Subject: Stir-fry machines for our school kitchens

Hello,

We run the county's school meals and are preparing a tender for a tabletop induction stir-fry machine that keeps the food moving by itself. At present every wok needs a trained cook, and staff hurt their backs and wrists emptying full pans. We expect to call off 500 machines a year.

Each machine has to cook batches of 0.5 to 3.5 kg in about ten minutes, one after another through a four-hour service. The pan wall must be able to hold 250 °C. Our kitchens offer 220 V single phase from a 32 A isolator on the wall, behind a 30 mA residual-current device that must not trip. We want 5 kW from that supply. The machine must pass the safety and emission tests for its CE mark.

Nobody should have to lift the pan to serve. The food must go straight into a GN 1/2 container (325 x 265 mm, 65 mm deep) standing on the same worktop. A station is 600 mm wide and 800 mm deep, container included, and there is a shelf 700 mm above the worktop that nothing may touch. Two people carry the machine between schools, so please stay under 50 kg.

Staff rinse the equipment with a hand spray gun between batches. If the food stops moving, or the pan is left on empty, the heat must go off, and overheating must be caught even when the controls have failed. One emergency stop, within reach from the front, must end both heat and movement.

Our own technicians do the repairs, on site, with hex keys, spanners and circlip pliers. They must be able to change motors, fans, sensors, boards and bearings without cutting anything open.

Kind regards,
Catering Equipment, County School Meals Service

# The design

**Moving 3.5 kg without a cook**

The batch sets the pan. 3.5 kg of vegetables and meat at roughly 0.8 kg/L is 4.4 L, and all of it has to keep turning over. A stirring arm in a fixed wok is the obvious answer, but the arm stands in the way when the pan is emptied and is one more thing to scrub. I turn the pan instead: a drum with a few tines, which lifts the food and lets it fall.

The drum is a 300 mm cylinder on a hemisphere, with its mouth 35° above level for cooking. The lower lip then stands 112 mm above the drum's lowest point. A spherical cap of that depth holds π × 1.12² × (4.5 − 1.12) / 3 = 4.4 L, and the cylinder adds a little. A full batch thus comes close to the lip, so the mouth can also be raised further. Scaled down to 250 mm, the same shape would hold under 3 L.

If the whole batch rode up to the side of the wall, it would need 34 N × 0.15 m = 5.1 N·m. A 60 W worm gearmotor gives 6.5 N·m rated and 13 peak, at up to 45 rpm. Food would stick to the wall at √(9.81 × cos 35° / 0.15) = 7.3 rad/s, or 70 rpm, so it still tumbles at full speed.

The shaft runs in two 6204 bearings with their centres 35 mm apart. Drum wall and food weigh about 80 N, 180 mm ahead of them, which makes some 400 N at each bearing; they would not notice it. The 2 mm drum floor would, because it would bend round the hub once a turn. Two rollers with silicone tyres therefore carry the mouth. Their studs are eccentric by 3 mm, so each is turned against the drum and clamped, and the tyre is squeezed 1 mm to take up run-out and growth.

**Emptying over a container**

Lifting the drum out means about 8 kg of hot steel and food, which the brief rules out. So the whole head tilts: drum, coil and spin drive together, from 60° up to 33° down. A hand lever would need a lock and would swing back if it slipped. I use a second worm gearmotor, which holds without power and runs only while a key is held.

It gives 6 N·m at 10 rpm. A 16-tooth pinion on an 88-tooth sector makes that 33 N·m, which I rate at 30, and 11°/s. The food at the lip asks 34 N × 0.25 m = 8.5 N·m at most. With the head's own imbalance I estimate 15 in all, to be confirmed by weighing. At the 55 N·m peak the teeth carry 55 / 0.066 = 833 N, so both gears are C45 with hardened teeth.

The tilt axis stands 360 mm above the worktop. The belly's front corner swings 268 mm below it, and the container's rim can reach back over the deck, where the corner is lowest. An axis at 345 mm would leave 345 − 268 − 65 = 12 mm between them; this one leaves 27, and ISO 13854 asks 25 for fingers. The tilt also stops when its motor current jumps. At full tilt the lip is about 115 mm up, so it clears a 65 mm container, and it lies well behind the front rubber feet, so pouring can't tip the machine. The bay between the feet is 345 mm wide. The deck behind it has a hollow front, which lets the container slide further in.

The head turns only 93°, so I need no slip rings. Nine cables pass through the hollow left trunnion, whose liner has a 22 mm bore; they fill 139 of its 380 mm². That trunnion runs in a flanged bush and locates the head. The right one sits in a spherical bearing that floats in the leg, so the welded frame needn't be bored in line.

**Heat where the food lies**

At the cooking angle the lowest part of the drum is 55° from its pole. A flat coil behind the pole would heat the hub, which a small batch doesn't cover. I wind 17 turns on a dish-shaped former with its axis 60° from the pole, and 3 mm of felt shields the winding from the drum. The drum is ferritic stainless, which is magnetic; 304 would couple poorly.

5 kW at 220 V is 22.7 A, inside the 32 A supply. The coil takes about 57 A at 31 kHz, or 4.8 A/mm² in 12 mm² litz wire. The winding lies bare in the air of a fan in the belly. That air enters through a washable filter, passes the coil, goes through the bulkhead and leaves by louvres that open downward.

The controller holds 250 °C by an infrared thermometer. A sprung thermocouple feeds a separate latching limiter, which drops the contactor at 280 °C. A switch counts windows in the spindle's spacer, and the heat stops after 2 s without a pulse. The emergency stop, on the column's left side, drops the contactor and the 24 V supply together.

**Frame, making and building**

A 114 mm column holds the electrics; the opposite leg is only 25 mm wide and carries a rest for the spray gun. At 500 a year, pressing dies for parts of this size would stand idle. The frame and head are 304 sheet, 1.2 to 5 mm, laser cut, bent and TIG welded, with the edges of feet, uprights and face broken 0.3 mm for the hand that wipes them. The two vented covers are turret punched. The drum is spun, which suits a round shell with a rolled lip. Shafts, trunnions and bosses are turned. The coil former is moulded in bakelite, because its saddles for the ferrite bars would be slow to machine.

The spindle is pressed together on the bench and enters the head from the rear as a cartridge. The head is set between the uprights, and both trunnions go in from outside. The inverter and driver boards, supply and switchgear sit on one plate behind the column's hatch. The drum goes on with six screws near the end, before the pot sensors and the covers. Service runs the same way backwards: 12 screws open the column and 9 the head, and the head's motor, fan and pot sensors unplug.

**Against the brief**

Space is met. The width is 545 mm of the station's 600, over the stop button and the spray gun's rest. The machine is 630 mm deep, and 729 of the 800 with a container in place, short side to the rear. The highest point is the head's rear edge at full tilt, 632 mm up, under the shelf at 700.

Mass is met on an estimate of 42 kg against the limit of 50, to be weighed. Serving without lifting is met by the layout, with two reservations. A container of this size holds about 4 L, so a full batch of 4.4 L doesn't fit and needs a second one; this stays open until the buyer has said whether two will do. The last drips fall about 9 mm inside the container's rear edge, so some may hit its rim. That has to be tested, and if they do, the deck's front must be cut back further.

Power is missed. I estimate 3.9 to 5.0 kW, depending on the magnetic quality of the drum steel, so a poor batch would miss 5 kW. Winding, capacitors, cooling and the inverter's 60 A limit must be worked out again together, so that the poorest steel still takes 5 kW; the coil may run hotter, and more turns alone would leave good steel short of voltage. Heating 3.5 kg by 80 K takes 3.5 × 3.8 × 80 = 1,060 kJ, or 4.5 minutes even at 3.9 kW. A cold drum takes about 4.5 × 0.46 × 230 = 480 kJ more, or 2 minutes, and steam and losses come on top. The ten-minute batch thus isn't shown yet: these must be added to the sum, and it must be tested at both 0.5 and 3.5 kg.

For the four-hour service I expect the present winding to settle at 110 to 125 °C, under its 140 °C cut-out. The new one must stay under it too; to be tested. Holding 250 °C is to be tested too. The line filter leaks 2π × 50 × 22 nF × 220 V = 1.5 mA, far below 30 mA, so the residual-current device should hold; what the power supply and the coil add is to be measured. The emission and safety tests are still to come, and so is the spray test of seals, drains and louvres.

The emergency stop, the cut-off when the drum stops and the independent overheat cut-off are met by the circuit, and their trip points are to be tested. The stop is within arm's reach, 215 mm behind the machine's front edge, but the station leaves at most 55 mm beside it for the hand. That is to be tried, and if it is too tight, the button must move to the front. The pan left on empty is met by the controller. Nothing senses that the pan is empty, and a controller that only held the temperature would keep it at 250 °C. So it ends the heat whenever the Fall key is pressed, and thus at every emptying, and whenever the controls stay untouched for 12 minutes, which is longer than a batch takes; the cook restarts it for each batch.

Repair with the listed tools is met for motors, fans, boards and sensors, which come out by screws, nuts and plugs. If the winding's cut-out were glued to the winding, it could only be exchanged with the whole coil unit. It is glued to a steel strap instead, which two screws hold against the winding. Both come out to the rear through a vent in the bulkhead, and we supply them as one spare part. The strap is bent 1 mm closer to the winding than it ends up, so it springs the cut-out on with about 15 N. How much the coil's stray field warms the strap is to be tested, and so is how closely the cut-out follows the winding through this dry contact. For bearings, except the tilt bush, it is met by exchange: they are pressed in place, and the listed tools can't press. So we supply the spindle cartridge, the bush's boss, the right trunnion and the roller ready pressed, as spare parts, and technicians unscrew the worn unit and exchange it whole. The bush's boss sits behind the toothed sector, which retaining compound holds on the trunnion; the sector still needs threads for jacking screws, so that a hex key can draw it off. The yearly 500 suits these processes; it is not costed.

The model that follows doesn't have the new winding, its circuit and the sector's jacking threads yet, and they hold up its release.

design.py (build123d, millimetres) builds the pieces and their assembly, and ends with product, the parts list, where each made piece names the folder of its shop programs. Its other words: bodies: what moves as one, the first standing still; joins: how the copies of a body hold; joints: a tree, each at 0 in the pose drawn; couples: gears, screws, belts and cables; followers: pushed along until they touch; cables: drawn only; order: each copy with the way it comes from, and how far; show: about six seconds of the product at work; carries: the load of its use; yearly: how many are made in a year; spec: the ratings, loads, sizes and flows of such a product; drives: what moves each axis; tools: tool points with their payload. Part 1 of 4:

FILE: design.py
"""Tabletop induction stir-fry machine: a 300 mm drum wok that spins in a tilting head."""

import math

from build123d import *


def polar(r, angle):
    return r * math.cos(math.radians(angle)), r * math.sin(math.radians(angle))


def ring_of(r, count, first=0):
    return [polar(r, first + 360 * k / count) for k in range(count)]


def corners(x, y):
    return [(-x, -y), (x, -y), (x, y), (-x, y)]


def places(at, points):
    """Where points of a piece lie on the plate that carries it."""
    return [tuple(round(v, 3) for v in (at * Pos(*point)).position)[:2] for point in points]


def slope(angle):
    return math.tan(math.radians(angle))


# ---- Sheet, and holes for standard parts
SHEET, SKIN, PLATE, HEAVY = 1.5, 1.2, 3, 5  # frame; shell and covers; motor plate; stiffeners
CLEAR = {3: 3.4, 4: 4.5, 5: 5.5, 6: 6.6}
CLINCH_HOLE, STANDOFF_HOLE = 5.4, 4.2
EDGE_BREAK = 0.3  # on the cut edges that a wiping hand meets
LOUVRE_L, LOUVRE_W, LOUVRE_H, LOUVRE_PITCH = 60, 10, 6, (64, 13)  # the covers' vents: hoods that open downward and shed spray
DRAIN_D, DRAIN_YS = 8, (110, 410)  # in the column's floor and the belly's lowest corners

# ---- Base: x from the drum's axis, y from the foot of the column's front
GAP = 180  # to the inner faces of column and leg
COLUMN_W, LEG_W, RAIL_W = 114, 25, 40
PAD_D, PAD_H = 25, 25  # rubber feet
PAD_YS = (25, 575)
FOOT_Z = PAD_H + SHEET
SKIRT_Z = FOOT_Z - 24
NOSE_Z = SKIRT_Z + 11
TOE_Y, TOE_ROOT = -23, -1
REAR_Y = TOE_Y + 630
COLUMN_X, LEG_X, RAIL_X = -GAP - COLUMN_W / 2, GAP + LEG_W / 2, GAP + LEG_W - RAIL_W / 2
DECK_W = 2 * GAP + LEG_W - RAIL_W
DECK_X = DECK_W / 2 - GAP
DECK_Y, DECK_R = 222, 480  # crown and radius of the deck's hollow front
BAR_Y = DECK_Y + 3  # a bar under the deck holds the leg upright

# ---- Column and leg
ROUND_R = 18
COLUMN_H, COLUMN_LEAN = 415, 15
COLUMN_L = 520  # at the foot; the rear leans as the front does
COLUMN = [(0, FOOT_Z), (COLUMN_H * slope(COLUMN_LEAN), FOOT_Z + COLUMN_H), (COLUMN_L - COLUMN_H * slope(COLUMN_LEAN), FOOT_Z + COLUMN_H), (COLUMN_L, FOOT_Z)]
LEG_H, LEG_LEAN, LEG_L = 369, 21, 230
LEG = [(0, FOOT_Z), (LEG_H * slope(LEG_LEAN), FOOT_Z + LEG_H), (LEG_L + LEG_H * slope(LEG_LEAN), FOOT_Z + LEG_H), (LEG_L, FOOT_Z)]
HATCH_INSET, COVER_INSET, COVER_SCREW_INSET = 20, 4, 12  # service hatch in the column's outer side
GASKET_W, GASKET_T, GASKET_GAP = 12, 2, 1.4  # sponge round the hatch, squeezed 30%
REST_Y, REST_L, REST_W, REST_T = 156, 55, 22, 2.5  # wash-gun rest on the leg
REST_EYES = ((33, 28, 28), (25, 18, 19))  # front and rear: outside, hole, height of the centre
GLAND_HOLE, GLAND_S = 25.2, 55  # M25 cord entry, up the column's rear
STOP_HOLE, STOP_AT = 22.3, (192, 290)  # 22 mm emergency stop on the column's outer side, for the cook's left hand
COLUMN_LOUVRES, OUTLET_AT, INLET_D = (2, 9), (330, 330), 110  # the air leaves by louvres, and comes in by a filter on the cover's outside
BREAKER_WINDOW, FLAP_SCREWS = (50, 40), corners(20, 31)  # breaker and limiter are worked through a sealed flap
FLAP_FRAME, FLAP, FLAP_HINGE = (68, 72, 3), (62, 52, 13), (28.5, 13.5)

# ---- Control panel: x from the column's middle, s up its front
PANEL_W, PANEL_L, PANEL_S, PANEL_T = 76, 268, 238.5, 0.5
LABEL_L, LABEL_T = 31, 0.2
WINDOW_W, WINDOW_L, WINDOW_S, WINDOW_LEDGE = 52, 19, 340, 1.5
KEY_D, KEY_HOLE, KEY_SKIRT, KEY_DOME, KEY_PITCH = 12.5, 12.9, 14.8, 1.4, 15.3
KEYS = [(x, 321.5) for x in (-14.5, 14.5)] + [(KEY_PITCH * (k - 1.5), s) for s in (304, 285.5) for k in range(4)] + [(x, 127.5) for x in (-KEY_PITCH, KEY_PITCH)]
KEY_WALL, KEY_SQUEEZE, KEY_PLUNGER = 0.6, 0.3, 3.3
LAMP_HOLE = 3.2  # the lamps shine through the closed overlay
LAMPS = [(-16.5, 147.5 + 13.1 * k) for k in range(10)]
KNOB_D, KNOB_H, KNOB_Z, KNOB_SCREW_Z = 30, 15, 1.3, 8
KNOB_SKIRT, KNOB_SKIRT_H = 33, 1.5
KNOBS = [(9, 256.5), (9, 201)]  # power, speed
ENCODER_H, ENCODER_BUSH, ENCODER_SHAFT, ENCODER_OUT = 6.5, 7, 6, 19  # EC11
BOARD_T, BOARD_HOLE = 1.6, 3.2
CONTROL_W, CONTROL_L, CONTROL_S, CONTROL_GAP = 64, 244, 236, 10.5  # board behind the panel
CONTROL_HOLES = [(x, s - CONTROL_S) for s in (127.5, 228, 321.5) for x in (-27, 27)]
CONTROL_LINK = (18, -72)

# ---- Axes. The tilt is powered, by the panel's Rise and Fall keys
PIVOT_Y, PIVOT_Z = 260, 360  # the belly's corner swings 268 below it, and leaves 27 for a finger over a dish
# At the low end the lip drips 28 ahead of the deck, into a dish that is 65 high at most (GN 1/2-65, EN 631)
TILT, TILT_UP, TILT_DOWN = 35, 60, -33  # mouth above level: as it stands, and its ends
SPIN = 65

# ---- Head: u to the right, v up, w out of the mouth, from where the axes cross
HEAD_R, CHEEK_V, CHEEK_R, CHEEK_ANGLE = 173, -75, 140, 48
CHIN_U = HEAD_R - CHEEK_R + polar(CHEEK_R, CHEEK_ANGLE)[0]
CHIN_V = CHEEK_V - polar(CHEEK_R, CHEEK_ANGLE)[1]
FACE_W, FACE_HOLE = 180, 312
UPSTAND_H, RING_ANGLE = 9.5, 359.9  # a ring that reaches up under the drum's lip and turns away what runs down the face
BELLY_V, FACET = -229, 40
BACK_W, HEEL_W, HEEL_ANGLE = -231, -112, 38
HEEL_L = (HEEL_W - BACK_W + polar(SHEET, HEEL_ANGLE)[1]) / polar(1, HEEL_ANGLE)[0]
HEEL_V = BELLY_V + polar(HEEL_L, HEEL_ANGLE)[1] + polar(SHEET, HEEL_ANGLE)[0]
BACK_RIM, BACK_LOUVRES, BACK_LOUVRES_V = 18, (3, 8), 70
BACK_SCREWS = [polar(HEAD_R - 10, a) for a in (0, 45, 90, 135, 180)] + [(u, HEEL_V + 9) for u in (-150, -50, 50, 150)]
BULKHEAD_W, BULKHEAD_V, BULKHEAD_VENT = -134, -205, 80  # it reaches into the belly, so that the fan's air must pass the coil
BULKHEAD_VENTS = [polar(118, a) for a in (90, 225, 270, 315)]
GROMMET_AT, GROMMET_HOLE, GROMMET_BORE = (-142, -104), 10, 6
# Each sensor and motor of the head has its M12 plug on the bulkhead: the fan's is reached from the belly, the others from the rear
HEAD_SOCKETS = {**{name: polar(140, 119 + 13 * k) for k, name in enumerate(("pot", "turning", "limiter"))}, "spin": (-136, -52)}
FAN_SOCKET, SOCKET_HOLE, SOCKET_TAIL, PLUG_END = (-95, -180), 16.2, 19, 40.5
CRADLE_T, CRADLE_U, CRADLE_R, CRADLE_BOSS = 4, 168, 32, 120
BEAM_W, ARM_X = BULKHEAD_W + CRADLE_T, CRADLE_U - CRADLE_T
GUARD_DEPTH, GUARD_V, GUARD_W = 9.5, 30, (-40, 15)  # a channel on the left arm keeps the cables off the drum
FAN_S, FAN_T, FAN_PITCH, FAN_BORE, FAN_HUB = 120, 25, 105, 115.6, 42
TRAY_W, TRAY_L, TRAY_LIP, TRAY_OPENING, TRAY_SCREWS = 164, 160, 12, 126, corners(73, 55)  # the belly's fan comes out on its tray, whose lip sheds drips
FILTER_S, FILTER_H, LID_H, CATCH_Z = 124, 9, 15.5, 5
DUCT_W, DUCT_T = 8, 13  # sponge between the column's cover and its fan, squeezed 28%
HEAD_EARTH = (-100, 20)

# ---- Drum
POT_R, POT_T, POT_FLAT = 150, 2, 36
POT_CENTRE, POT_MOUTH = 40, 189  # w of the hemisphere's centre and of the bore's end
POT_FLOOR = POT_CENTRE - math.sqrt(POT_R**2 - POT_FLAT**2)
LIP_R, LIP_TURN, LIP_L = 6, 125, 11
HUB_D, HUB_T, HUB_PCD, HUB_FIRST, PILOT_D = 68, 5, 48, 30, 24
HUB_SINK, HUB_CHAMFER = 11.2, 1.5
TINE_CHAMFER, TINE_D, TINE_L, TINE_PITCH, TINE_FIRST, TINE_COUNT = 0.4, 5, 55, 41, 76, 7
ROLLER_BORE, ROLLER_OD, ROLLER_B, ROLLER_ANGLE = 10, 26, 8, 41  # 6000 bearings
TYRE_D, TYRE_B, TYRE_SQUEEZE = 40, 12, 1  # silicone tyres take up the drum's run-out and its growth when hot
ROLLER_SCREW_R, ROLLER_R = 170.5, POT_R + POT_T + TYRE_D / 2 - TYRE_SQUEEZE
ROLLER_SCREWS = [polar(ROLLER_SCREW_R, 270 + s * ROLLER_ANGLE) for s in (-1, 1)]
STUD_THROW = 3  # each stud is an eccentric: a spanner, through the fan's opening, turns its roller against the drum, and its screw clamps it there
STUD_TURN = math.degrees(math.acos((ROLLER_R**2 - ROLLER_SCREW_R**2 - STUD_THROW**2) / (2 * ROLLER_SCREW_R * STUD_THROW)))
STUD_HEX, STUD_HEX_L, STUD_D, STUD_SHOULDER, STUD_L, STUD_TAP = 19, 13, 13, 14, 24.5, 12
STUD_SEAT = ROLLER_BORE + 0.01  # k6

# ---- Spindle, by w: a cartridge that is pressed together on the bench and goes in from the rear
FLANGE_W, FLANGE_T, FLANGE_TAP = POT_FLOOR - POT_T, 12, 10
PILOT_H = POT_T - 0.3
O_RING_D, O_RING_CORD, O_RING_GROOVE = 58, 2, (2.7, 1.5)  # ISO 3601 face groove, width and depth: squeezed 25%, filled 78%
SEAL_D, SEAL_B, SEAL_W = 25, 7, -121
JOURNAL_D, BEARING_OD, BEARING_B = 20, 47, 14  # 6204
FRONT_W, SPACER_L, SPACER_D, SPACER_BORE, SPACER_WINDOW = -131, 21, 28, 20.1, 10
REAR_W = FRONT_W - 2 * BEARING_B - SPACER_L
SEAT_D = JOURNAL_D + 0.01  # k6
CLIP_10, CLIP_20, CLIP_38 = (9.6, 1.1, 1, 3.3, 1.8, 2.4), (19, 1.3, 1.2, 4, 2.6, 3.6), (36, 1.85, 1.75, 5.8, 4.2, 5.4)  # DIN 471: groove, its width; the ring's thickness, lug, back, gap
CLIP_47 = (49.5, 1.85, 1.75, 6.4, 4.4, 7.3)  # DIN 472
TAIL_D, TAIL_W, TAIL_END, TAIL_TAP = 14, REAR_W - 3, -223.2, 14
TAIL_KEY, TAIL_KEY_W = (5, 20, 3), -196  # DIN 6885: width, length, depth in the shaft
HOUSING_D, HOUSING_END, HOUSING_TAP = 80, REAR_W - 5, 16
HOUSING_FLANGE, HOUSING_T, HOUSING_PCD = 104, 7, 92
CLIP_WS = (FRONT_W, FRONT_W - BEARING_B - CLIP_47[1])  # a groove on each side of the front bearing
NOSE_D, NOSE_W = 70, -120.5
SEAT_BORE, SWITCH_FLAT, SWITCH_FLAT_L = BEARING_OD - 0.02, 39, 38  # N7; a flat for the switch's lock nut
HOUSING_W = BULKHEAD_W - SHEET
GEARBOX_S, GEARBOX_H, GEARBOX_SINK, GEARBOX_PCD = 80, 44, 6, 68
SPIN_MOTOR_D, SPIN_MOTOR_L, SPIN_MOTOR_AT, GEARBOX_TURN = 60, 100, (-30, -14), 90
PROX_D, PROX_L, PROX_GAP, PROX_W = 8, 40, 1, (FRONT_W + REAR_W) / 2  # M8 inductive switches

# ---- Induction coil: a dish under the food, which lies 55 degrees from the pot's pole. z runs up its axis to the centre of its sphere, y toward the pole
DISH_ANGLE, DISH_DROP = 60, 2.5
BARRIER_T, BARRIER_TO = 3, 39
FORMER_R, FORMER_T, FORMER_TO, FORMER_EDGE, FORMER_FOOT = 158, 3, 44, 118, 4
FORMER_ROOT, EAR_R = FORMER_T / 2, 6  # fillets: where its walls meet, and round the ears
FORMER_RIM = -polar(FORMER_R, FORMER_TO)[0]
FORMER_EYE, FORMER_EYE_TIP = (20, 24.2), -170.5  # radii of the ring inside the winding
SADDLE_R, SADDLE, SADDLE_TIP = 112.5, (5, 23), -136  # each holds a ferrite bar's outer end
EAR_X, EAR_YS = 148, (-25, 45)
FORMER_SCREWS = [(s * 140, y) for s in (-1, 1) for y in (-12, 33)]
LEDGE_Z, LEDGE_X, WEB_X, WEB_FOOT, WEB_NOSE = FORMER_RIM - FORMER_FOOT, 132, 156, 85, 14  # the brackets under the former's ears
WIRE_D, TURNS, COIL_FROM, COIL_TO, COIL_START, LEAD_D = 4.9, 17, 9.5, 41, 135, 6.5  # the winding lies bare in the fan's air; its leads are sleeved
COIL_R = FORMER_R + FORMER_T + WIRE_D / 2 + 0.05
FERRITE, FERRITE_ANGLE, FERRITE_COUNT = (100, 15, 10), 24, 8
CUT_OUT_H, STRAP_W, STRAP_VS, STRAP_SCREWS = 11, 22, (-84, -56), [(-6, -68), (6, -68)]  # a strap on the bulkhead's rear holds the winding's cut-out

# ---- The pot's two sensors slide into bosses from the rear, up to a pair of nuts that are locked against each other
EYE_AT, EYE_W, EYE_D, EYE_L = polar(99.5, 45), -120, 12, 44  # infrared thermometer: it looks along the axis, at the hottest band
PROBE_ANGLE, PROBE_W, PROBE_L, TIP_D, TIP_L, TIP_STROKE = 33, -100.5, 62, 6, 26, 3  # the limiter's thermocouple: its sprung tip slides on the pot, between two tines' welds
TIP_SET = TIP_STROKE / 2  # the pot holds the tip pushed in so far, and it follows run-out and wear either way
TIP_DEPTH, TIP_R = polar(POT_R + POT_T + TIP_D / 2, PROBE_ANGLE)
PROBE_AT = polar(TIP_R, 135)
EYE_BOSS, EYE_BOSS_T, EYE_BORE, THUMB_Z = 22, 16, 12.2, 10.5

# ---- Tilt bearings and drive: a to the rear, b down, and the distance from the drum's axis
# Left, a bush carries the gear and locates the head; right, a spherical bearing floats in the leg. Both go in from outside
TRUNNION_D, TRUNNION_PLAY, TRUNNION_FLANGE, TRUNNION_T, TRUNNION_PCD, TRUNNION_BORE = 40, 0.08, 76, 5, 64, 24
TRUNNION_SCREWS, DOWEL_AT, DOWEL_D, DOWEL_L = ring_of(TRUNNION_PCD / 2, 6, 30), (TRUNNION_PCD / 2, 0), 5, 10
COLLAR_T, COLLAR_PILOT, COLLAR_BORE, COLLAR_BELL, SPIGOT_L = 6, 46, 32, 5, 4
TRUNNION_X = CRADLE_U + COLLAR_T
BUSH_OD, BUSH_L, BUSH_FLANGE, BUSH_T, END_PLAY = 46, 25, 52, 3, 0.1
BOSS_D, BOSS_L, BOSS_PILOT, BOSS_FLANGE, BOSS_T, BOSS_X = 58, 18, 80, 106, 5.5, GAP + SHEET + HEAVY
BOSS_SCREWS = ring_of(48, 4, 45)
V_RING_X, V_RING_D, V_RING_STRETCH, V_RING_PRESS = HEAD_R + 0.5, 88, 0.8, 0.3  # it is stretched over the trunnion, and its lip runs on the backing plate
BALL_BORE, BALL_OD, BALL_D, BALL_B, BALL_C = 20, 35, 29, 16, 12  # GE20, ISO 12240
BALL_X, LEG_BOSS_D, LEG_BORE = GAP + 12, 50, BALL_OD + 0.05
RIGHT_COLLAR_D, RIGHT_PILOT, RIGHT_COLLAR_T, POCKET_L = 40, 24, GAP - 1 - CRADLE_U, 6
PIN_X = CRADLE_U + RIGHT_COLLAR_T - POCKET_L
PIN_L, PIN_HEAD, PIN_HEAD_T, PIN_SINK, PIN_GRIP = BALL_X + BALL_B / 2 - PIN_X, 24, 2, 11, 21
PIN_GROOVE = PIN_L - BALL_B - CLIP_20[1]
MODULE, SECTOR_TEETH, PINION_TEETH, BACKLASH = 1.5, 88, 16, 0.15
CENTRES = MODULE * (SECTOR_TEETH + PINION_TEETH) / 2
SECTOR_X, SECTOR_T, SECTOR_BORE, SECTOR_HUB = 205, 20, 38, 31
BUSH_X = SECTOR_X - END_PLAY - BUSH_L
BOSS_FACE = BUSH_X + BUSH_T - BOSS_X
SECTOR_SPAN = (-19, 11)  # first and last tooth
SECTOR_EDGES = [(tooth + half) * 360 / SECTOR_TEETH for tooth, half in zip(SECTOR_SPAN, (-0.5, 0.5))]
SECTOR_KEY, SECTOR_KEY_H, SECTOR_KEYWAY = (10, SECTOR_T, 5), 8, 22.3  # DIN 6885 AB
SECTOR_SEAT = (SECTOR_KEY[0], 2 * SECTOR_T, SECTOR_KEY[2])  # it runs out at the trunnion's end
LEFT_L = 56
LINER_D, LINER_BORE, LINER_L = TRUNNION_BORE - 0.1, 22, 62
PINION_FACE, PINION_L, PINION_HUB, PINION_BORE, PINION_SCREW_Z = 17, 26, 19.5, 10, 21.5
PINION_KEY, PINION_KEYWAY = (3, 16, 1.8), 6.4
MOUNT_X = 232  # inner face of the motor plate
POST_D, POST_SPIGOT, POST_TAP, STOP_R = 16, 8, 11, 62
POST_L = MOUNT_X - BOSS_X
SWING = (SECTOR_EDGES[0] + TILT_DOWN, SECTOR_EDGES[1] + TILT_UP)  # where the sector's edges get to
OVERRUN = 3 + math.degrees(math.asin(POST_D / 2 / STOP_R))  # the stops stand 3 degrees past the limit switches
POSTS = [polar(STOP_R, SWING[0] - OVERRUN), polar(STOP_R, SWING[1] + OVERRUN), (CENTRES, -40), (118, 45)]  # the first two are the stops
LIMITS = [polar(42, angle) for angle in SWING]
MOUNT_OUTLINE = [(-58, -60), (100, -60), (128, 20), (128, 65), (-58, 65)]
MOUNT_CABLE_HOLE, MOUNT_SHAFT_HOLE = 34, 19
TILT_BOX, TILT_BOX_END, TILT_MOTOR_D, TILT_MOTOR_L, TILT_SHAFT_L = (58, 82, 40), 26, 40, 70, 30
TILT_HOLES = [(a, b + 15) for a, b in corners(21, 32)]

# ---- Equipment plate, seen through the hatch: x to the front, y up
GEAR_Y, GEAR_Z, GEAR_GAP = 265, 154, 12
GEAR_OUTLINE = [(-188, -104), (220, -104), (220, -56), (139, 249), (66, 249), (66, 106), (-135, 106), (-188, 38)]
GEAR_SCREWS = [(-177, -96), (211, -96), (-122, 96), (160, 120), (106, 241)]
ROOF_XS, ROOF_Y, ROOF_L, ROOF_RISE = (-110, 58), 108.5, 41, 15  # its top edge is bent over the inverter, and leads what drips from the tilt drive behind the plate
STANDOFF_L = 10
BOARD_Z = STANDOFF_L - SHEET
INVERTER_AT, INVERTER_W, INVERTER_H = Pos(44, 29), 260, 150
INVERTER_HOLES = corners(124, 69) + [(-5, -24), (-33, 68), (-124, -40)]
SINK_AT = Pos(59, -15) * Rot(0, 0, 90)  # its channels blow over the capacitors and the choke
SINK_W, SINK_L, SINK_H, SINK_BASE, SINK_FIN, SINK_RIB, SINK_FINS, SINK_TAP = 114, 114, 51, 6, 2, 9, 9, 13
SINK_PITCH = FAN_PITCH / (SINK_FINS + 1)
SINK_SCREWS = [(SINK_PITCH * k, y) for k, y in ((1.5, 25), (1.5, -21), (-2.5, 27))]  # they stand between fins
SINK_FEET = [(SINK_PITCH * k, y) for k, y in ((-3.5, -47), (3.5, -47), (-1.5, 51), (3.5, 51))]  # the sink is bolted to the equipment plate, on spacers that pass through the board
*IGBTS, RECTIFIER = places(SINK_AT, SINK_SCREWS)
SINK_SPACERS, SPACER_OD, SPACER_HOLE = places(SINK_AT, SINK_FEET), 8, 9
SINK_LUGS = {3: (-7, 9), 5: (37, 44)}  # by thread, on the upper rib: the thermistor, between the IGBTs, and the earth wire
CHIP_T, LEAD_HOLE, IGBT_REACH, HEAVY_HOLE = 4.9, 1.8, 19.86, 3
RECTIFIER_PINS = [(RECTIFIER[0] + x, RECTIFIER[1] - 15) for x in (-12.5, -5, 2.5, 12.5)]
TERMINALS = {"L": (-108, -62), "N": (-108, -40), "coil a": (2, 54), "coil b": (-54.5, 66)}
TERMINAL_PITCH = 4.44  # M4 screw terminals of 85 A, with eight pins round a square
FILM, FILM_PITCH, FILM_XS = (41.5, 20, 39.5), 37.5, (-32, -77)  # polypropylene capacitors, in two columns
RESONANT_CAPS, BUS_CAPS = [(x, y) for x in FILM_XS for y in (49, 26, 3)], [(x, -20) for x in FILM_XS]
CHOKE_AT, CHOKE_D, CHOKE_W, CHOKE_PITCH = (-40, -46), 66, 28, 40
SENSE_AT, SENSE, SENSE_BAR = (24, 59), (26, 24, 24), [(-8, -8), (8, -8)]  # current transformer, and the legs of its primary
PULSER_AT, PULSER = (90, 59), (28, 28, 16)  # gate transformer
INVERTER_LINK = (50, 70)
DRIVER_AT, DRIVER_W, DRIVER_H = Pos(106, 174) * Rot(0, 0, 90), 116, 74
DRIVER_HOLES = corners(53, 32)
POWER_SOCKETS = {"supply": (-50, 0), "spin": (-36, -29), "tilt": (-20, -29)}
SIGNAL_SOCKETS = dict(zip(("sink fan", "sink", "tilt up", "cut-out", "coil fan", "pot", "turning", "tilt down"), [(-42 + 12 * k, 30) for k in range(8)]))
DRIVER_LINKS = {"inverter": (12, -30), "panel": (36, -30)}
SOCKET_H = 12
# Supply and motors have plugs of three series, so that no lead fits another's socket
MOTOR_HEADERS = {"spin": (9.6, 5.4, 12.8), "tilt": (9.65, 4.4, 9.9)}  # Molex Mini-Fit Jr. 5566 and Micro-Fit 3.0 43650
MATED_H = {"spin": 23, "tilt": 17.6}  # with the plug in
SUPPLY_AT, SUPPLY, SUPPLY_HOLES = Pos(98, -75.5), (194, 55, 26), corners(91, 22)
LINE_FILTER_AT, LINE_FILTER, LINE_FILTER_HOLES = Pos(-62, -75.5), (96, 54, 40), corners(43, 22)
BLOCK_H = 16  # the terminal blocks of both
DIN_AT, DIN_ENDS, DIN_SCREWS = Pos(-139, -5), (-48, 64), ((-35, 0), (35, 0))  # 35 mm top-hat rail, EN 60715
BRIDGE_L, BRIDGE_W, BRIDGE_H, BRIDGE_FOOT, BRIDGE_SCREWS = 94, 50, 29.5, 16, corners(35, 34)  # it lifts the rail, so that the units' fronts close the cover's window
MODULE_W, MODULE_L, MODULE_H = 36, 85, 66
BREAKER_X, LIMITER_X, CONTACTOR_X, FUSE_X, STOP_PLUG_X, WINDOW_X = -29, -2, 25, 47.2, 56.7, -20  # along the rail
FUSE_W, FUSE_L, FUSE_H = 8.2, 58, 50
STOP_PLUG_W, STOP_PLUG_H = 10.4, 60
STRIP_AT, STRIP_PITCH = Pos(-154, -72), 13
EARTH_AT = [(468, 125), (415, 290)]  # studs on the column's wall: the cord's own, and the bond of head and heat sink

# ---- Where things stand
HEAD = Pos(0, PIVOT_Y, PIVOT_Z) * Rot(90 - TILT, 0, 0)
DRUM = HEAD * Rot(0, 0, SPIN)
LEFT = Plane((0, PIVOT_Y, PIVOT_Z), (0, 1, 0), (-1, 0, 0)).location
RIGHT = Plane((0, PIVOT_Y, PIVOT_Z), (0, 1, 0), (1, 0, 0)).location
ARMS = [LEFT * Rot(0, 0, TILT), RIGHT * Rot(0, 0, -TILT)]
FRONT_PLANE = Plane((0, 0, FOOT_Z), (1, 0, 0), (0, *polar(1, 180 - COLUMN_LEAN)))
REAR_PLANE = Plane((0, COLUMN_L, FOOT_Z), (-1, 0, 0), (0, *polar(1, COLUMN_LEAN)))
PANEL, BEHIND = (Pos(COLUMN_X, 0, 0) * p.location for p in (FRONT_PLANE, REAR_PLANE))
FASCIA = PANEL * Pos(0, 0, SHEET)
CONTROL = FASCIA * Pos(0, CONTROL_S, -SHEET - CONTROL_GAP - BOARD_T)
GEAR = Plane((-GAP - 2 * SHEET - GEAR_GAP, GEAR_Y, GEAR_Z), (0, -1, 0), (-1, 0, 0)).location
INVERTER, DRIVER = (GEAR * at * Pos(0, 0, BOARD_Z) for at in (INVERTER_AT, DRIVER_AT))
SINK = INVERTER * SINK_AT * Pos(0, 0, BOARD_T + CHIP_T)
RAIL = GEAR * DIN_AT * Pos(0, 0, BRIDGE_H)
HEEL = Plane((0, HEEL_V, BACK_W), (1, 0, 0), (0, *polar(1, 180 + HEEL_ANGLE)))  # the inside of the belly's rear facet
TRAY = HEAD * Pos(0, BELLY_V, 0) * Rot(90, 0, 0)
FANS = [TRAY * Pos(0, 0, -FAN_T), SINK * Pos(0, 0, SINK_H)]
INLET_AT, FLAP_AT = ((at.position.Y, at.position.Z) for at in (SINK, RAIL * Pos(WINDOW_X, 0)))
TILT_MOTOR = LEFT * Pos(CENTRES, 0, MOUNT_X + PLATE)
PINION = LEFT * Pos(CENTRES, 0, SECTOR_X - 1) * Rot(0, 0, 180 / PINION_TEETH - TILT * SECTOR_TEETH / PINION_TEETH)
GEARBOX = HEAD * Pos(0, 0, HOUSING_END) * Rot(0, 0, GEARBOX_TURN)
ENCODERS = [FASCIA * Pos(x, s, -SHEET - CONTROL_GAP) for x, s in KNOBS]
DISH_SEAT = Pos(0, -DISH_DROP, POT_CENTRE) * Rot(-DISH_ANGLE, 0, 0)
DISH = HEAD * DISH_SEAT
ON_WINDING = Rot(0, 180 - FERRITE_ANGLE, 0) * Pos(0, 0, COIL_R + WIRE_D / 2 + 0.05)
FERRITE_SEATS = [Rot(0, 0, 360 * (k + 0.5) / FERRITE_COUNT) * ON_WINDING for k in range(FERRITE_COUNT)]
CUT_OUT = DISH_SEAT * Rot(0, 0, 90) * ON_WINDING  # in the head, on the side away from the fan
THERMOSTAT = HEAD * CUT_OUT
FLIP = Rot(180, 0, 0)
UP = (Align.CENTER, Align.CENTER, Align.MIN)
DOWN = (Align.CENTER, Align.CENTER, Align.MAX)


def side(x):
    """Where a plate that is drawn by y and z stands, with its left face at x."""
    return Plane.YZ.offset(x).location


def column_inset(inset):
    """The corners of the column's side, so far in from its edges."""
    across = inset / math.cos(math.radians(COLUMN_LEAN))
    low, high = (across + h * slope(COLUMN_LEAN) for h in (inset, COLUMN_H - inset))
    return [(low, FOOT_Z + inset), (COLUMN_L - low, FOOT_Z + inset), (COLUMN_L - high, FOOT_Z + COLUMN_H - inset), (high, FOOT_Z + COLUMN_H - inset)]


def cover_screws():
    """Three screws along each edge of the hatch."""
    c = column_inset(COVER_SCREW_INSET)
    return [(a[0] + (b[0] - a[0]) * f, a[1] + (b[1] - a[1]) * f) for a, b in zip(c, c[1:] + c[:1]) for f in (0.12, 0.5, 0.88)]


def tine_roots():
    """Where each tine passes through the drum's outer face, z pointing into the pot."""
    along = [TINE_FIRST - TINE_PITCH * k for k in range(TINE_COUNT)]
    return [Pos(0, 0, POT_CENTRE + max(s, 0)) * Rot(0, -90 - math.degrees(min(s, 0) / POT_R), 0) * Pos(0, 0, -POT_R - POT_T) for s in along]


def coil_crossings():
    """Radius and z of the wire at each half turn."""
    return [polar(COIL_R, COIL_FROM + (COIL_TO - COIL_FROM) * k / (2 * TURNS) - 90) for k in range(2 * TURNS + 1)]


# ---- Sketches that several pieces share


def bent(points, thickness=SHEET, radius=None):
    """Section of a bent sheet whose outside runs clockwise through the points."""
    with BuildSketch() as section:
        with BuildLine():
            FilletPolyline(*points, radius=radius or 2 * thickness)
            offset(amount=thickness, side=Side.RIGHT)
        make_face()
    return section.sketch


def dressed(sheet):
    """A bent sheet with the rim broken all round its outside, which runs on from the top face over the bends."""
    outside = [sheet.faces().sort_by(Axis.Z)[-1]]
    for face in outside:
        for edge in face.edges():
            flush = [other for other in sheet.faces() if edge in other.edges() and other.normal_at(edge @ 0.5).get_angle(face.normal_at(edge @ 0.5)) < 1]
            outside += [other for other in flush if other not in outside]
    rim = [edge for face in outside for edge in face.outer_wire().edges()]
    with BuildPart() as piece:
        add(sheet)
        chamfer([edge for edge in piece.edges() if sum(edge.center() == other.center() for other in rim) == 1], EDGE_BREAK)
    return piece.part


def foot_side():
    with BuildSketch() as outline:
        Polygon((TOE_Y, -10), (REAR_Y, -10), (REAR_Y, FOOT_Z), (TOE_ROOT, FOOT_Z), (TOE_Y, NOSE_Z), align=None)
        fillet(outline.vertices(), 2 * SHEET)
        offset(amount=-SHEET)
        split(bisect_by=Plane.XZ.offset(-SKIRT_Z), keep=Keep.BOTTOM)
    return outline.sketch


def upright_side(points, bottom):
    """The room inside the wrap of the column or leg, down to a height."""
    front, rear = (tuple(2 * a - b for a, b in zip(points[i], points[j])) for i, j in ((0, 1), (3, 2)))
    with BuildSketch() as outline:
        Polygon(front, rear, points[2], points[1], align=None)
        fillet(outline.vertices(), ROUND_R)
        offset(amount=-SHEET)
        split(bisect_by=Plane.XZ.offset(-bottom), keep=Keep.BOTTOM)
    return outline.sketch


def head_outline(inset=0, bottom=CHIN_V):
    """The head's section: round on top, with straight sides and cheeks that curve in to the chin."""
    with BuildSketch() as outline:
        with Locations((HEAD_R - CHEEK_R, CHEEK_V), (CHEEK_R - HEAD_R, CHEEK_V)):
            Circle(CHEEK_R - inset)
        with Locations((0, CHEEK_V)):
            Rectangle(2 * HEAD_R, 2 * HEAD_R, align=(Align.CENTER, Align.MIN), mode=Mode.SUBTRACT)
            Rectangle(2 * (HEAD_R - inset), -CHEEK_V, align=(Align.CENTER, Align.MIN))
        Circle(HEAD_R - inset)
        split(bisect_by=Plane.XZ.offset(-bottom), keep=Keep.BOTTOM)
    return outline.sketch


def belly_line():
    """The outside of face and belly, by v and w."""
    run, rise = polar(HEEL_L, HEEL_ANGLE)
    return [(HEAD_R, FACE_W), (CHIN_V - 1.1, FACE_W), (BELLY_V, FACE_W - FACET), (BELLY_V, HEEL_W), (BELLY_V + rise, HEEL_W - run)]


def panel_openings(ledge):
    with BuildSketch() as openings:
        with Locations(*KEYS):
            Circle(KEY_HOLE / 2)
        with Locations(*KNOBS):
            Circle(ENCODER_BUSH / 2 + 0.5)
        with Locations((0, WINDOW_S)):
            RectangleRounded(WINDOW_W - 2 * ledge, WINDOW_L - 2 * ledge, 1.5)
    return openings.sketch


def louvre_field(at, counts):
    return places(Pos(*at), [tuple(spot.position) for spot in GridLocations(*LOUVRE_PITCH, *counts).local_locations])


def louvred(outline, louvres):
    """A cover whose hoods stand out on its underside and open toward -y."""
    with BuildPart() as hood:
        with BuildSketch(Plane.YZ):
            Polygon((-LOUVRE_W / 2, 0), (-LOUVRE_W / 2, -LOUVRE_H), (LOUVRE_W / 2, 0), align=None)
        extrude(amount=LOUVRE_L / 2, both=True)
        with BuildSketch(Plane.XZ):
            Trapezoid(LOUVRE_L, LOUVRE_H, 45, rotation=180, align=(Align.CENTER, Align.MIN))
        extrude(amount=LOUVRE_W, both=True, mode=Mode.INTERSECT)
    with BuildPart() as lipped:
        add(hood.part)
        mouth = lipped.faces().sort_by(Axis.Y)[0]
        chamfer(mouth.edges().sort_by(Axis.Z)[:-1], EDGE_BREAK)
    with BuildPart() as cover:
        extrude(outline, SKIN, dir=(0, 0, 1))
        chamfer(cover.faces().sort_by(Axis.Z)[0].outer_wire().edges(), EDGE_BREAK)
        with Locations(*louvres):
            add(lipped.part)
        with Locations(*[(x, y, SKIN) for x, y in louvres]):
            add(hood.part, mode=Mode.SUBTRACT)
    return cover.part


def half_section(*points):
    """Half the section of a round piece, by radius and height."""
    with BuildSketch(Plane.XZ) as section:
        with BuildLine():
            Polyline(*points, close=True)
        make_face()
    return section.sketch


def gear_outline(teeth, only=None):
    """Involute teeth of 20 degrees, one of them on +x: all round, or only some."""
    pitch = MODULE * teeth / 2
    base, root, tip = polar(pitch, 20)[0], pitch - 1.25 * MODULE, pitch + MODULE
    involute = lambda r: math.degrees(math.sqrt((r / base) ** 2 - 1) - math.acos(base / r))
    half = lambda r: 90 / teeth - math.degrees(BACKLASH / 2 / pitch) + involute(pitch) - involute(max(r, base))
    low = max(base, root + 0.4)
    flank = [low, (low + tip) / 2, tip]
    foot = half(low) + math.degrees(0.3 / root)
    with BuildSketch() as outline:
        with BuildLine():
            angles = [360 * k / teeth for k in only or range(teeth)]
            if only:
                Polyline(polar(root, angles[0] - foot), (0, 0), polar(root, angles[-1] + 360 / teeth - foot))
            for at in angles:
                for way in (-1, 1):
                    Polyline(polar(root, at + way * foot), polar(root + 0.4, at + way * half(low)), *[polar(low, at + way * half(low))] * (low > root + 0.4))
                    ThreePointArc(*[polar(r, at + way * half(r)) for r in flank])
                Line(polar(tip, at - half(tip)), polar(tip, at + half(tip)))
                Line(polar(root, at + foot), polar(root, at + 360 / teeth - foot))
        make_face()
    return outline.sketch


def keyseat(key, radius, at):
    """The pocket for a round-ended key, on the +x side of a shaft."""
    width, length, depth = key
    with BuildSketch(Plane.YZ.offset(radius - depth)) as seat:
        with Locations((0, at)):
            SlotOverall(length, width, rotation=90)
    return seat.sketch


# ---- Frame: brushed 304 sheet, TIG welded


def foot(width, notches, upright):
    """A foot's top, from the sloped toe to the heel; the side plates of its upright pass through notches."""
    with BuildPart() as strip:
        with BuildSketch(Plane.YZ):
            add(bent([(TOE_Y, SKIRT_Z), (TOE_Y, NOSE_Z), (TOE_ROOT, FOOT_Z), (REAR_Y, FOOT_Z), (REAR_Y, SKIRT_Z)]))
        extrude(amount=width / 2, both=True)
        with Locations(*[(s * width / 2, upright / 2, FOOT_Z) for s in notches]):
            Box(2 * SHEET, upright - 2, 4 * SHEET, mode=Mode.SUBTRACT)
    return strip.part


def left_foot_blank():
    with BuildPart() as floor:
        add(foot(COLUMN_W, (-1, 1), COLUMN_L))
        with Locations(*[(0, y, FOOT_Z) for y in DRAIN_YS]):
            Hole(DRAIN_D / 2)
    return floor.part


def make_left_foot():
    return dressed(left_foot_blank())


def right_foot_blank():
    return foot(RAIL_W, (1,), LEG_L)


def make_right_foot():
    return dressed(right_foot_blank())


def make_foot_side():
    with BuildPart() as plate:
        extrude(foot_side(), SHEET, dir=(0, 0, 1))
    return plate.part


def make_deck():
    with BuildPart() as deck:
        with BuildSketch(Plane.YZ):
            add(bent([(DECK_Y / 2, FOOT_Z), (REAR_Y, FOOT_Z), (REAR_Y, SKIRT_Z)]))
        extrude(amount=DECK_W / 2, both=True)
        with Locations((0, DECK_Y - DECK_R)):
            Cylinder(DECK_R, FOOT_Z, align=UP, mode=Mode.SUBTRACT)
    return deck.part


def make_deck_fascia():
    half = math.degrees(math.asin(DECK_W / 2 / (DECK_R + SHEET)))
    with BuildPart() as fascia:
        with BuildSketch():
            with BuildLine():
                CenterArc((0, -DECK_R), DECK_R, 90 - half, 2 * half)
                CenterArc((0, -DECK_R), DECK_R + SHEET, 90 - half, 2 * half)
                for end in (90 - half, 90 + half):
                    PolarLine(Vector(0, -DECK_R) + polar(DECK_R, end), SHEET, end)
            make_face()
        extrude(amount=PAD_H - SKIRT_Z, dir=(0, 0, 1))
    return fascia.part


def stiffener(length):
    """A bar on edge that fills the skirt's depth."""
    with BuildPart() as bar:
        Box(length, PAD_H - SKIRT_Z, HEAVY, align=(Align.CENTER, Align.MIN, Align.MIN))
    return bar.part


def make_cross_bar():
    return stiffener(DECK_W)


def make_foot_rib():
    return stiffener(RAIL_W - 2 * SHEET)


def column_wrap_blank():
    lift = polar(SHEET * slope(COLUMN_LEAN), 90 - COLUMN_LEAN)
    with BuildPart() as wrap:
        with BuildSketch(Plane.YZ):
            add(bent([(lift[0], FOOT_Z + lift[1]), *COLUMN[1:3], (COLUMN_L - lift[0], FOOT_Z + lift[1])], radius=ROUND_R))
        extrude(amount=COLUMN_W / 2, both=True)
        with BuildSketch(FRONT_PLANE), Locations((0, CONTROL_S)):
            RectangleRounded(CONTROL_W + 2, CONTROL_L + 2, 2)
        extrude(amount=2 * SHEET, both=True, mode=Mode.SUBTRACT)
        with BuildSketch(REAR_PLANE), Locations((0, GLAND_S)):
            Circle(GLAND_HOLE / 2)
        extrude(amount=2 * SHEET, both=True, mode=Mode.SUBTRACT)
    return wrap.part


def make_column_wrap():
    return dressed(column_wrap_blank())


def make_column_wall():
    with BuildPart() as wall:
        with BuildSketch():
            add([foot_side(), upright_side(COLUMN, PAD_H)])
            with Locations((PIVOT_Y, PIVOT_Z)):
                Circle(V_RING_D / 2 + 1, mode=Mode.SUBTRACT)  # welded all round to the backing plate
        extrude(amount=SHEET, dir=(0, 0, 1))
    return wall.part


def make_column_frame():
    with BuildPart() as frame:
        with BuildSketch():
            add([foot_side(), upright_side(COLUMN, PAD_H)])
            with BuildSketch(mode=Mode.SUBTRACT) as hatch:
                Polygon(*column_inset(HATCH_INSET), align=None)
                fillet(hatch.vertices(), 10)
            with Locations(*cover_screws()):
                Circle(CLINCH_HOLE / 2, mode=Mode.SUBTRACT)
        extrude(amount=SHEET, dir=(0, 0, 1))
    return frame.part


def cover_nuts():
    """Where the filter and the flap are screwed to the cover."""
    return places(Pos(*INLET_AT), corners(FAN_PITCH / 2, FAN_PITCH / 2)) + places(Pos(*FLAP_AT), FLAP_SCREWS)


def column_cover_outline():
    with BuildSketch() as outline:
        Polygon(*column_inset(COVER_INSET), align=None)
        fillet(outline.vertices(), ROUND_R - COVER_INSET)
        with Locations(*cover_screws()):
            Circle(CLEAR[4] / 2, mode=Mode.SUBTRACT)
        with Locations(STOP_AT):
            Circle(STOP_HOLE / 2, mode=Mode.SUBTRACT)
        with Locations(*cover_nuts()):
            Circle(CLINCH_HOLE / 2, mode=Mode.SUBTRACT)
        with Locations(INLET_AT):
            Circle(INLET_D / 2, mode=Mode.SUBTRACT)
        with Locations(FLAP_AT):
            RectangleRounded(*BREAKER_WINDOW, 2, mode=Mode.SUBTRACT)
    return outline.sketch


def column_louvres():
    return louvre_field(OUTLET_AT, COLUMN_LOUVRES)


def make_column_cover():
    return louvred(column_cover_outline(), column_louvres())


def leg_wrap_blank():
    lift = polar(SHEET * slope(LEG_LEAN), 90 - LEG_LEAN)
    with BuildPart() as wrap:
        with BuildSketch(Plane.YZ):
            add(bent([(lift[0], FOOT_Z + lift[1]), *LEG[1:]], radius=ROUND_R))
        extrude(amount=LEG_W / 2, both=True)
    return wrap.part


def make_leg_wrap():
    return dressed(leg_wrap_blank())


def make_leg_outer_plate():
    with BuildPart() as plate:
        with BuildSketch():
            add([foot_side(), upright_side(LEG, PAD_H)])
            with Locations((PIVOT_Y, PIVOT_Z)):
                Circle(LEG_BOSS_D / 2 + 0.1, mode=Mode.SUBTRACT)
        extrude(amount=SHEET, dir=(0, 0, 1))
    return plate.part


def make_leg_inner_plate():
    with BuildPart() as plate:
        with BuildSketch():
            add(upright_side(LEG, FOOT_Z))
            with Locations((PIVOT_Y, PIVOT_Z)):
                Circle(LEG_BOSS_D / 2 + 0.1, mode=Mode.SUBTRACT)
        extrude(amount=SHEET, dir=(0, 0, 1))
    return plate.part


def make_gun_rest():
    root = 2 * REST_T + 0.5
    with BuildPart() as rest:
        with BuildSketch(Plane.YZ):
            add(bent([(REST_L, root), (REST_L, 0), (0, 0), (0, root)], REST_T))
        extrude(amount=REST_W / 2, both=True)
        for y, (outside, hole, height) in zip((REST_T, REST_L), REST_EYES):
            reach = math.hypot(REST_W / 2, height - root)
            angle = math.degrees(math.acos(outside / 2 / reach) - math.atan2(height - root, REST_W / 2))
            x, z = polar(outside / 2, angle)
            with BuildSketch(Plane.XZ.offset(-y)):
                Polygon((-REST_W / 2, root), (REST_W / 2, root), (x, height + z), (-x, height + z), align=None)
                with Locations((0, height)):
                    Circle(outside / 2)
                    Circle(hole / 2, mode=Mode.SUBTRACT)
                Rectangle(outside, root, align=(Align.CENTER, Align.MIN), mode=Mode.SUBTRACT)
            extrude(amount=REST_T)
    return rest.part


def make_leg_boss():
    with BuildPart() as boss:
        Cylinder(LEG_BOSS_D / 2, LEG_W, align=UP)
        Hole(LEG_BORE / 2)
        chamfer(boss.edges().filter_by(GeomType.CIRCLE).group_by(SortBy.RADIUS)[0].sort_by(Axis.Z)[-1], 0.5)
    return boss.part


# ---- Tilt drive


def backing_blank():
    with BuildPart() as plate:
        with BuildSketch() as outline:
            Polygon(*MOUNT_OUTLINE, align=None)
            fillet(outline.vertices(), 10)
            Circle(BOSS_PILOT / 2 + 0.1, mode=Mode.SUBTRACT)
            with Locations(*POSTS):
                Circle(POST_SPIGOT / 2 + 0.1, mode=Mode.SUBTRACT)
        extrude(amount=HEAVY)
    return plate.part


def make_backing_plate():
    with BuildPart() as plate:
        add(backing_blank())
        with Locations(*BOSS_SCREWS):
            Hole(2.5)  # M5, for the pivot boss
    return plate.part


def make_pivot_boss():
    """Finished on the lathe and screwed to the backing plate, so that no weld pulls its bore."""
    bore, pilot, face = BUSH_OD / 2, BOSS_PILOT / 2, BOSS_FACE
    with BuildPart() as boss:
        revolve(half_section((bore + 0.5, face), (pilot - 0.5, face), (pilot, face + 0.5), (pilot, 0), (BOSS_FLANGE / 2, 0), (BOSS_FLANGE / 2, BOSS_T), (BOSS_D / 2, BOSS_T), (BOSS_D / 2, BOSS_L), (bore, BOSS_L), (bore, face + 0.5)), Axis.Z)
        with Locations(*BOSS_SCREWS):
            Hole(CLEAR[5] / 2)
    return boss.part


def make_motor_plate():
    with BuildPart() as plate:
        with BuildSketch() as outline:
            Polygon(*MOUNT_OUTLINE, align=None)
            fillet(outline.vertices(), 10)
            Circle(MOUNT_CABLE_HOLE / 2, mode=Mode.SUBTRACT)
            with Locations(*POSTS, *[(CENTRES + a, b) for a, b in TILT_HOLES]):
                Circle(CLEAR[5] / 2, mode=Mode.SUBTRACT)
            with Locations((CENTRES, 0)):
                Circle(MOUNT_SHAFT_HOLE / 2, mode=Mode.SUBTRACT)
            with Locations(*LIMITS):
                Circle(PROX_D / 2 + 0.15, mode=Mode.SUBTRACT)
        extrude(amount=PLATE)
    return plate.part


def make_post():
    with BuildPart() as post:
        Cylinder(POST_D / 2, POST_L, align=UP)
        Cylinder(POST_SPIGOT / 2, HEAVY - 0.5, align=DOWN)
        chamfer(post.edges().group_by(Axis.Z)[0] + post.edges().group_by(Axis.Z)[-1], 0.5)
        with Locations((0, 0, POST_L)):
            Hole(2.5, POST_TAP)  # M5
    return post.part

def left_journal():
    """The left trunnion's outline, from its flange over the thrust land and the journal to the gear's seat."""
    r, seat, land, step = (TRUNNION_D - TRUNNION_PLAY) / 2, SECTOR_BORE / 2 - 0.02, BUSH_X - END_PLAY - TRUNNION_X, SECTOR_X - TRUNNION_X
    return [(TRUNNION_FLANGE / 2, TRUNNION_T), (BUSH_FLANGE / 2, TRUNNION_T), (BUSH_FLANGE / 2, land), (r, land), (r, step - 0.3), (r - 0.3, step), (seat, step), (seat, LEFT_L - 0.5), (seat - 0.5, LEFT_L)]


def left_spigot():
    r = COLLAR_BORE / 2 - 0.03
    return [(r - 0.3, -SPIGOT_L), (r, 0.3 - SPIGOT_L), (r, 0)]


def make_left_trunnion():
    groove, bore = SECTOR_X + SECTOR_T - TRUNNION_X, TRUNNION_BORE / 2
    with BuildPart() as pin:
        revolve(half_section(*left_spigot(), (TRUNNION_FLANGE / 2, 0), *left_journal(), (bore + 0.5, LEFT_L), (bore, LEFT_L - 0.5), (bore, 3 - SPIGOT_L), (bore + 3, -SPIGOT_L)), Axis.Z)
        revolve(half_section((CLIP_38[0] / 2, groove), (TRUNNION_D, groove), (TRUNNION_D, groove + CLIP_38[1]), (CLIP_38[0] / 2, groove + CLIP_38[1])), Axis.Z, mode=Mode.SUBTRACT)
        extrude(keyseat(SECTOR_SEAT, SECTOR_BORE / 2, groove), 10, mode=Mode.SUBTRACT)
        with Locations(*TRUNNION_SCREWS):
            Hole(CLEAR[5] / 2)
        with Locations(DOWEL_AT):
            Hole(DOWEL_D / 2 + 0.05)
    return pin.part


def right_journal():
    """The right trunnion's outline, from its tip over the bearing's seat (k6) to its head."""
    tip, seat, step = BALL_BORE / 2 - 0.02, BALL_BORE / 2 + 0.005, PIN_GROOVE - 1
    return [(tip - 1, 0), (tip, 1), (tip, step - 0.5), (seat, step), (seat, PIN_L), (PIN_HEAD / 2, PIN_L), (PIN_HEAD / 2, PIN_L + PIN_HEAD_T)]


def make_right_trunnion():
    with BuildPart() as pin:
        revolve(half_section((0, 0), *right_journal(), (0, PIN_L + PIN_HEAD_T)), Axis.Z)
        revolve(half_section((CLIP_20[0] / 2, PIN_GROOVE), (PIN_HEAD, PIN_GROOVE), (PIN_HEAD, PIN_GROOVE + CLIP_20[1]), (CLIP_20[0] / 2, PIN_GROOVE + CLIP_20[1])), Axis.Z, mode=Mode.SUBTRACT)
        with Locations((0, 0, PIN_L + PIN_HEAD_T)):
            CounterBoreHole(CLEAR[6] / 2, PIN_SINK / 2, PIN_L + PIN_HEAD_T - PIN_GRIP)
    return pin.part


def make_collar():
    """The left trunnion's seat, with a bell mouth for the cables."""
    bore, pilot, r = COLLAR_BORE / 2, COLLAR_PILOT / 2, TRUNNION_FLANGE / 2
    with BuildPart() as collar:
        revolve(half_section((bore + COLLAR_BELL, -CRADLE_T), (pilot, -CRADLE_T), (pilot, 0), (r, 0), (r, COLLAR_T), (bore + 0.5, COLLAR_T), (bore, COLLAR_T - 0.5), (bore, COLLAR_BELL - CRADLE_T)), Axis.Z)
        with Locations(*TRUNNION_SCREWS):
            Hole(2.5)  # M5
        with Locations(DOWEL_AT):
            Hole(DOWEL_D / 2)
    return collar.part


def make_right_collar():
    with BuildPart() as collar:
        Cylinder(RIGHT_COLLAR_D / 2, RIGHT_COLLAR_T, align=UP)
        Cylinder(RIGHT_PILOT / 2, CRADLE_T, align=DOWN)
        with Locations((0, 0, RIGHT_COLLAR_T)):
            CounterBoreHole(3, BALL_BORE / 2, POCKET_L)  # M6, under the trunnion's pocket
        chamfer(collar.edges().group_by(Axis.Z)[-1], 0.5)
    return collar.part


def sector_blank():
    tip = MODULE * (SECTOR_TEETH / 2 + 1)
    with BuildSketch() as blank:
        with BuildLine():
            CenterArc((0, 0), tip, SECTOR_EDGES[0], SECTOR_EDGES[1] - SECTOR_EDGES[0])
            Polyline(polar(tip, SECTOR_EDGES[1]), (0, 0), polar(tip, SECTOR_EDGES[0]))
        make_face()
        Circle(SECTOR_HUB)
        fillet([v for v in blank.vertices() if abs(math.hypot(v.X, v.Y) - SECTOR_HUB) < 0.01 and abs(v.Y) > 1], 6)
    return blank.sketch


def make_sector():
    with BuildPart() as sector:
        extrude(gear_outline(SECTOR_TEETH, range(SECTOR_SPAN[0] - 1, SECTOR_SPAN[1] + 2)), SECTOR_T, dir=(0, 0, 1))
        Cylinder(SECTOR_HUB + 8, SECTOR_T, align=UP)
        extrude(sector_blank(), SECTOR_T, dir=(0, 0, 1), mode=Mode.INTERSECT)
        Hole(SECTOR_BORE / 2)
        Box(SECTOR_KEYWAY, SECTOR_KEY[0], SECTOR_T, align=(Align.MIN, Align.CENTER, Align.MIN), mode=Mode.SUBTRACT)
    return sector.part


def make_pinion():
    with BuildPart() as pinion:
        extrude(gear_outline(PINION_TEETH), PINION_FACE, dir=(0, 0, 1))
        Cylinder(PINION_HUB / 2, PINION_L, align=UP)
        Hole(PINION_BORE / 2)
        chamfer(pinion.edges().group_by(Axis.Z)[-1], 0.5)
        Box(PINION_KEYWAY, PINION_KEY[0], PINION_L, align=(Align.MIN, Align.CENTER, Align.MIN), mode=Mode.SUBTRACT)
        with Locations(Location((0, 0, PINION_SCREW_Z), (0, -90, 0))):
            Cylinder(2, PINION_HUB, align=UP, mode=Mode.SUBTRACT)  # M4 set screw
    return pinion.part


# ---- Head


def face_plate_blank():
    """The face, the slanted facet, the belly's floor and its rear facet, in one sheet."""
    stretch = 1 / polar(1, HEEL_ANGLE)[1]
    with BuildPart() as face:
        with BuildSketch(Plane.YZ):
            add(bent(belly_line()[::-1]))
        extrude(amount=HEAD_R, both=True)
        with BuildSketch():
            add(head_outline())
            Rectangle(2 * CHIN_U, -BELLY_V, align=(Align.CENTER, Align.MAX))
        extrude(amount=SHEET - BACK_W, both=True, mode=Mode.INTERSECT)
        with BuildSketch(HEEL):  # the rear facet widens, and closes the shell's cheeks
            with Locations(*[(s * (HEAD_R - CHEEK_R), (HEEL_V - CHEEK_V) * stretch) for s in (-1, 1)]):
                Ellipse(CHEEK_R, CHEEK_R * stretch)
            Rectangle(2 * HEAD_R, HEEL_L, align=(Align.CENTER, Align.MIN), mode=Mode.INTERSECT)
        extrude(amount=SHEET)
        with BuildSketch(Plane.XY.offset(FACE_W)):
            Circle(FACE_HOLE / 2)
            with Locations(*ROLLER_SCREWS):
                Circle(CLEAR[5] / 2)
        extrude(amount=-SHEET, mode=Mode.SUBTRACT)
        with BuildSketch(Plane.XZ.offset(-BELLY_V)):
            RectangleRounded(TRAY_OPENING, TRAY_OPENING, 6)
            with Locations(*TRAY_SCREWS):
                Circle(CLINCH_HOLE / 2)
        extrude(amount=-SHEET, mode=Mode.SUBTRACT)
    return face.part


def make_face_plate():
    return dressed(face_plate_blank())


def make_fan_tray():
    with BuildPart() as tray:
        with BuildSketch(Plane.YZ):
            add(bent([(TRAY_L / 2, TRAY_LIP), (TRAY_L / 2, 0), (-TRAY_L / 2, 0)]))
        extrude(amount=TRAY_W / 2, both=True)
        Hole(FAN_BORE / 2)
        with Locations(*corners(FAN_PITCH / 2, FAN_PITCH / 2), *TRAY_SCREWS):
            Hole(CLEAR[4] / 2)
    return tray.part


def make_mouth_ring():
    with BuildPart() as ring:
        with BuildSketch():
            with BuildLine():
                CenterArc((0, 0), FACE_HOLE / 2 + SHEET, 270, RING_ANGLE)  # its ends are welded together
                offset(amount=SHEET, side=Side.LEFT, kind=Kind.INTERSECTION)
            make_face()
        extrude(amount=UPSTAND_H, dir=(0, 0, 1))
    return ring.part


def make_belly_side():
    with BuildPart() as plate:
        with BuildSketch() as outline:
            Polygon(*belly_line(), align=None)
            fillet(outline.vertices(), 2 * SHEET)
            offset(amount=-SHEET)
            split(bisect_by=Plane.YZ.offset(CHIN_V), keep=Keep.BOTTOM)
            with Locations(belly_line()[3]):
                Circle(DRAIN_D, mode=Mode.SUBTRACT)  # a drain
        extrude(amount=SKIN, dir=(0, 0, 1))
    return plate.part


def heel_cuts():
    """What the belly's rear facet takes off the shell's cheeks, cut square to their sheet."""
    first, sections = math.degrees(math.asin((CHEEK_V - HEEL_V) / CHEEK_R)) - 2, 6
    with BuildPart() as cuts:
        for k in range(sections):
            out = polar(1, -first - (CHEEK_ANGLE + 2 - first) * k / (sections - 1))
            w = BACK_W + (HEEL_V - CHEEK_V - CHEEK_R * out[1]) / slope(HEEL_ANGLE)
            with BuildSketch(Plane((HEAD_R - CHEEK_R, CHEEK_V, w), (*out, 0), (out[1], -out[0], 0))), Locations((CHEEK_R, 0)):
                Rectangle(10, HEEL_L, align=(Align.CENTER, Align.MAX))
        loft()
        mirror(about=Plane.YZ)
    return cuts.part


def make_shell():
    with BuildPart() as shell:
        with BuildSketch(Plane.XY.offset(BACK_W)):
            with BuildLine():
                CenterArc((CHEEK_R - HEAD_R, CHEEK_V), CHEEK_R, 180 + CHEEK_ANGLE, -CHEEK_ANGLE)
                Line((-HEAD_R, CHEEK_V), (-HEAD_R, 0))
                CenterArc((0, 0), HEAD_R, 180, -180)
                Line((HEAD_R, 0), (HEAD_R, CHEEK_V))
                CenterArc((HEAD_R - CHEEK_R, CHEEK_V), CHEEK_R, 0, -CHEEK_ANGLE)
                offset(amount=SKIN, side=Side.RIGHT)
            make_face()
        extrude(amount=FACE_W - SHEET - BACK_W, dir=(0, 0, 1))
        add(heel_cuts(), mode=Mode.SUBTRACT)
        for d, turn in ((TRUNNION_FLANGE, -90), (RIGHT_COLLAR_D, 90)):
            Cylinder(d / 2 + 0.15, 2 * HEAD_R, rotation=(0, turn, 0), align=UP, mode=Mode.SUBTRACT)  # the collars are welded in
    return shell.part


def make_bulkhead():
    with BuildPart() as plate:
        with BuildSketch():
            add(head_outline(SKIN + 0.05))
            Rectangle(2 * (CHIN_U - 2), -BULKHEAD_V, align=(Align.CENTER, Align.MAX))
            Circle(NOSE_D / 2 + 0.3, mode=Mode.SUBTRACT)
            with Locations(*ring_of(HOUSING_PCD / 2, 4, 45)):
                Circle(CLEAR[5] / 2, mode=Mode.SUBTRACT)
            with Locations(EYE_AT, PROBE_AT):
                Circle(EYE_D / 2 + 0.5, mode=Mode.SUBTRACT)
            with Locations(*BULKHEAD_VENTS):
                Circle(BULKHEAD_VENT / 2, mode=Mode.SUBTRACT)
            with Locations(*HEAD_SOCKETS.values(), FAN_SOCKET):
                Circle(SOCKET_HOLE / 2, mode=Mode.SUBTRACT)
            with Locations(*STRAP_SCREWS):
                Circle(CLINCH_HOLE / 2, mode=Mode.SUBTRACT)
            with Locations(GROMMET_AT):
                Circle(GROMMET_HOLE / 2, mode=Mode.SUBTRACT)
        extrude(amount=SHEET, dir=(0, 0, 1))
    return plate.part


def cradle_blank():
    with BuildPart() as cradle:
        with BuildSketch(Plane.XZ):
            add(bent([(CRADLE_U, 0), (CRADLE_U, BULKHEAD_W), (-CRADLE_U, BULKHEAD_W), (-CRADLE_U, 0)], CRADLE_T))
        extrude(amount=CRADLE_R, both=True)
        with Locations((0, 0, BULKHEAD_W)):
            Cylinder(CRADLE_BOSS / 2, CRADLE_T, align=UP)
        with BuildSketch(Plane.YZ.offset(ARM_X), Plane.YZ.offset(-CRADLE_U)):
            Circle(CRADLE_R)
        extrude(amount=CRADLE_T)
        for d, turn in ((COLLAR_PILOT, -90), (RIGHT_PILOT, 90)):
            Cylinder(d / 2 + 0.1, CRADLE_U, rotation=(0, turn, 0), align=UP, mode=Mode.SUBTRACT)
        with Locations((0, 0, BEAM_W)):
            Hole(NOSE_D / 2 + 0.1, CRADLE_T)
    return cradle.part


def make_cradle():
    with BuildPart() as cradle:
        add(cradle_blank())
        with Locations(*[(x, y, BEAM_W) for x, y in ring_of(HOUSING_PCD / 2, 4, 45)]):
            Hole(2.5, CRADLE_T)  # M5, for the spindle
    return cradle.part


def make_cable_guard():
    with BuildPart() as guard:
        with BuildSketch():
            add(bent([(-GUARD_V, 0), (-GUARD_V, GUARD_DEPTH), (GUARD_V, GUARD_DEPTH), (GUARD_V, 0)], SKIN))
        extrude(amount=GUARD_W[1] - GUARD_W[0], dir=(0, 0, 1))
    return guard.part
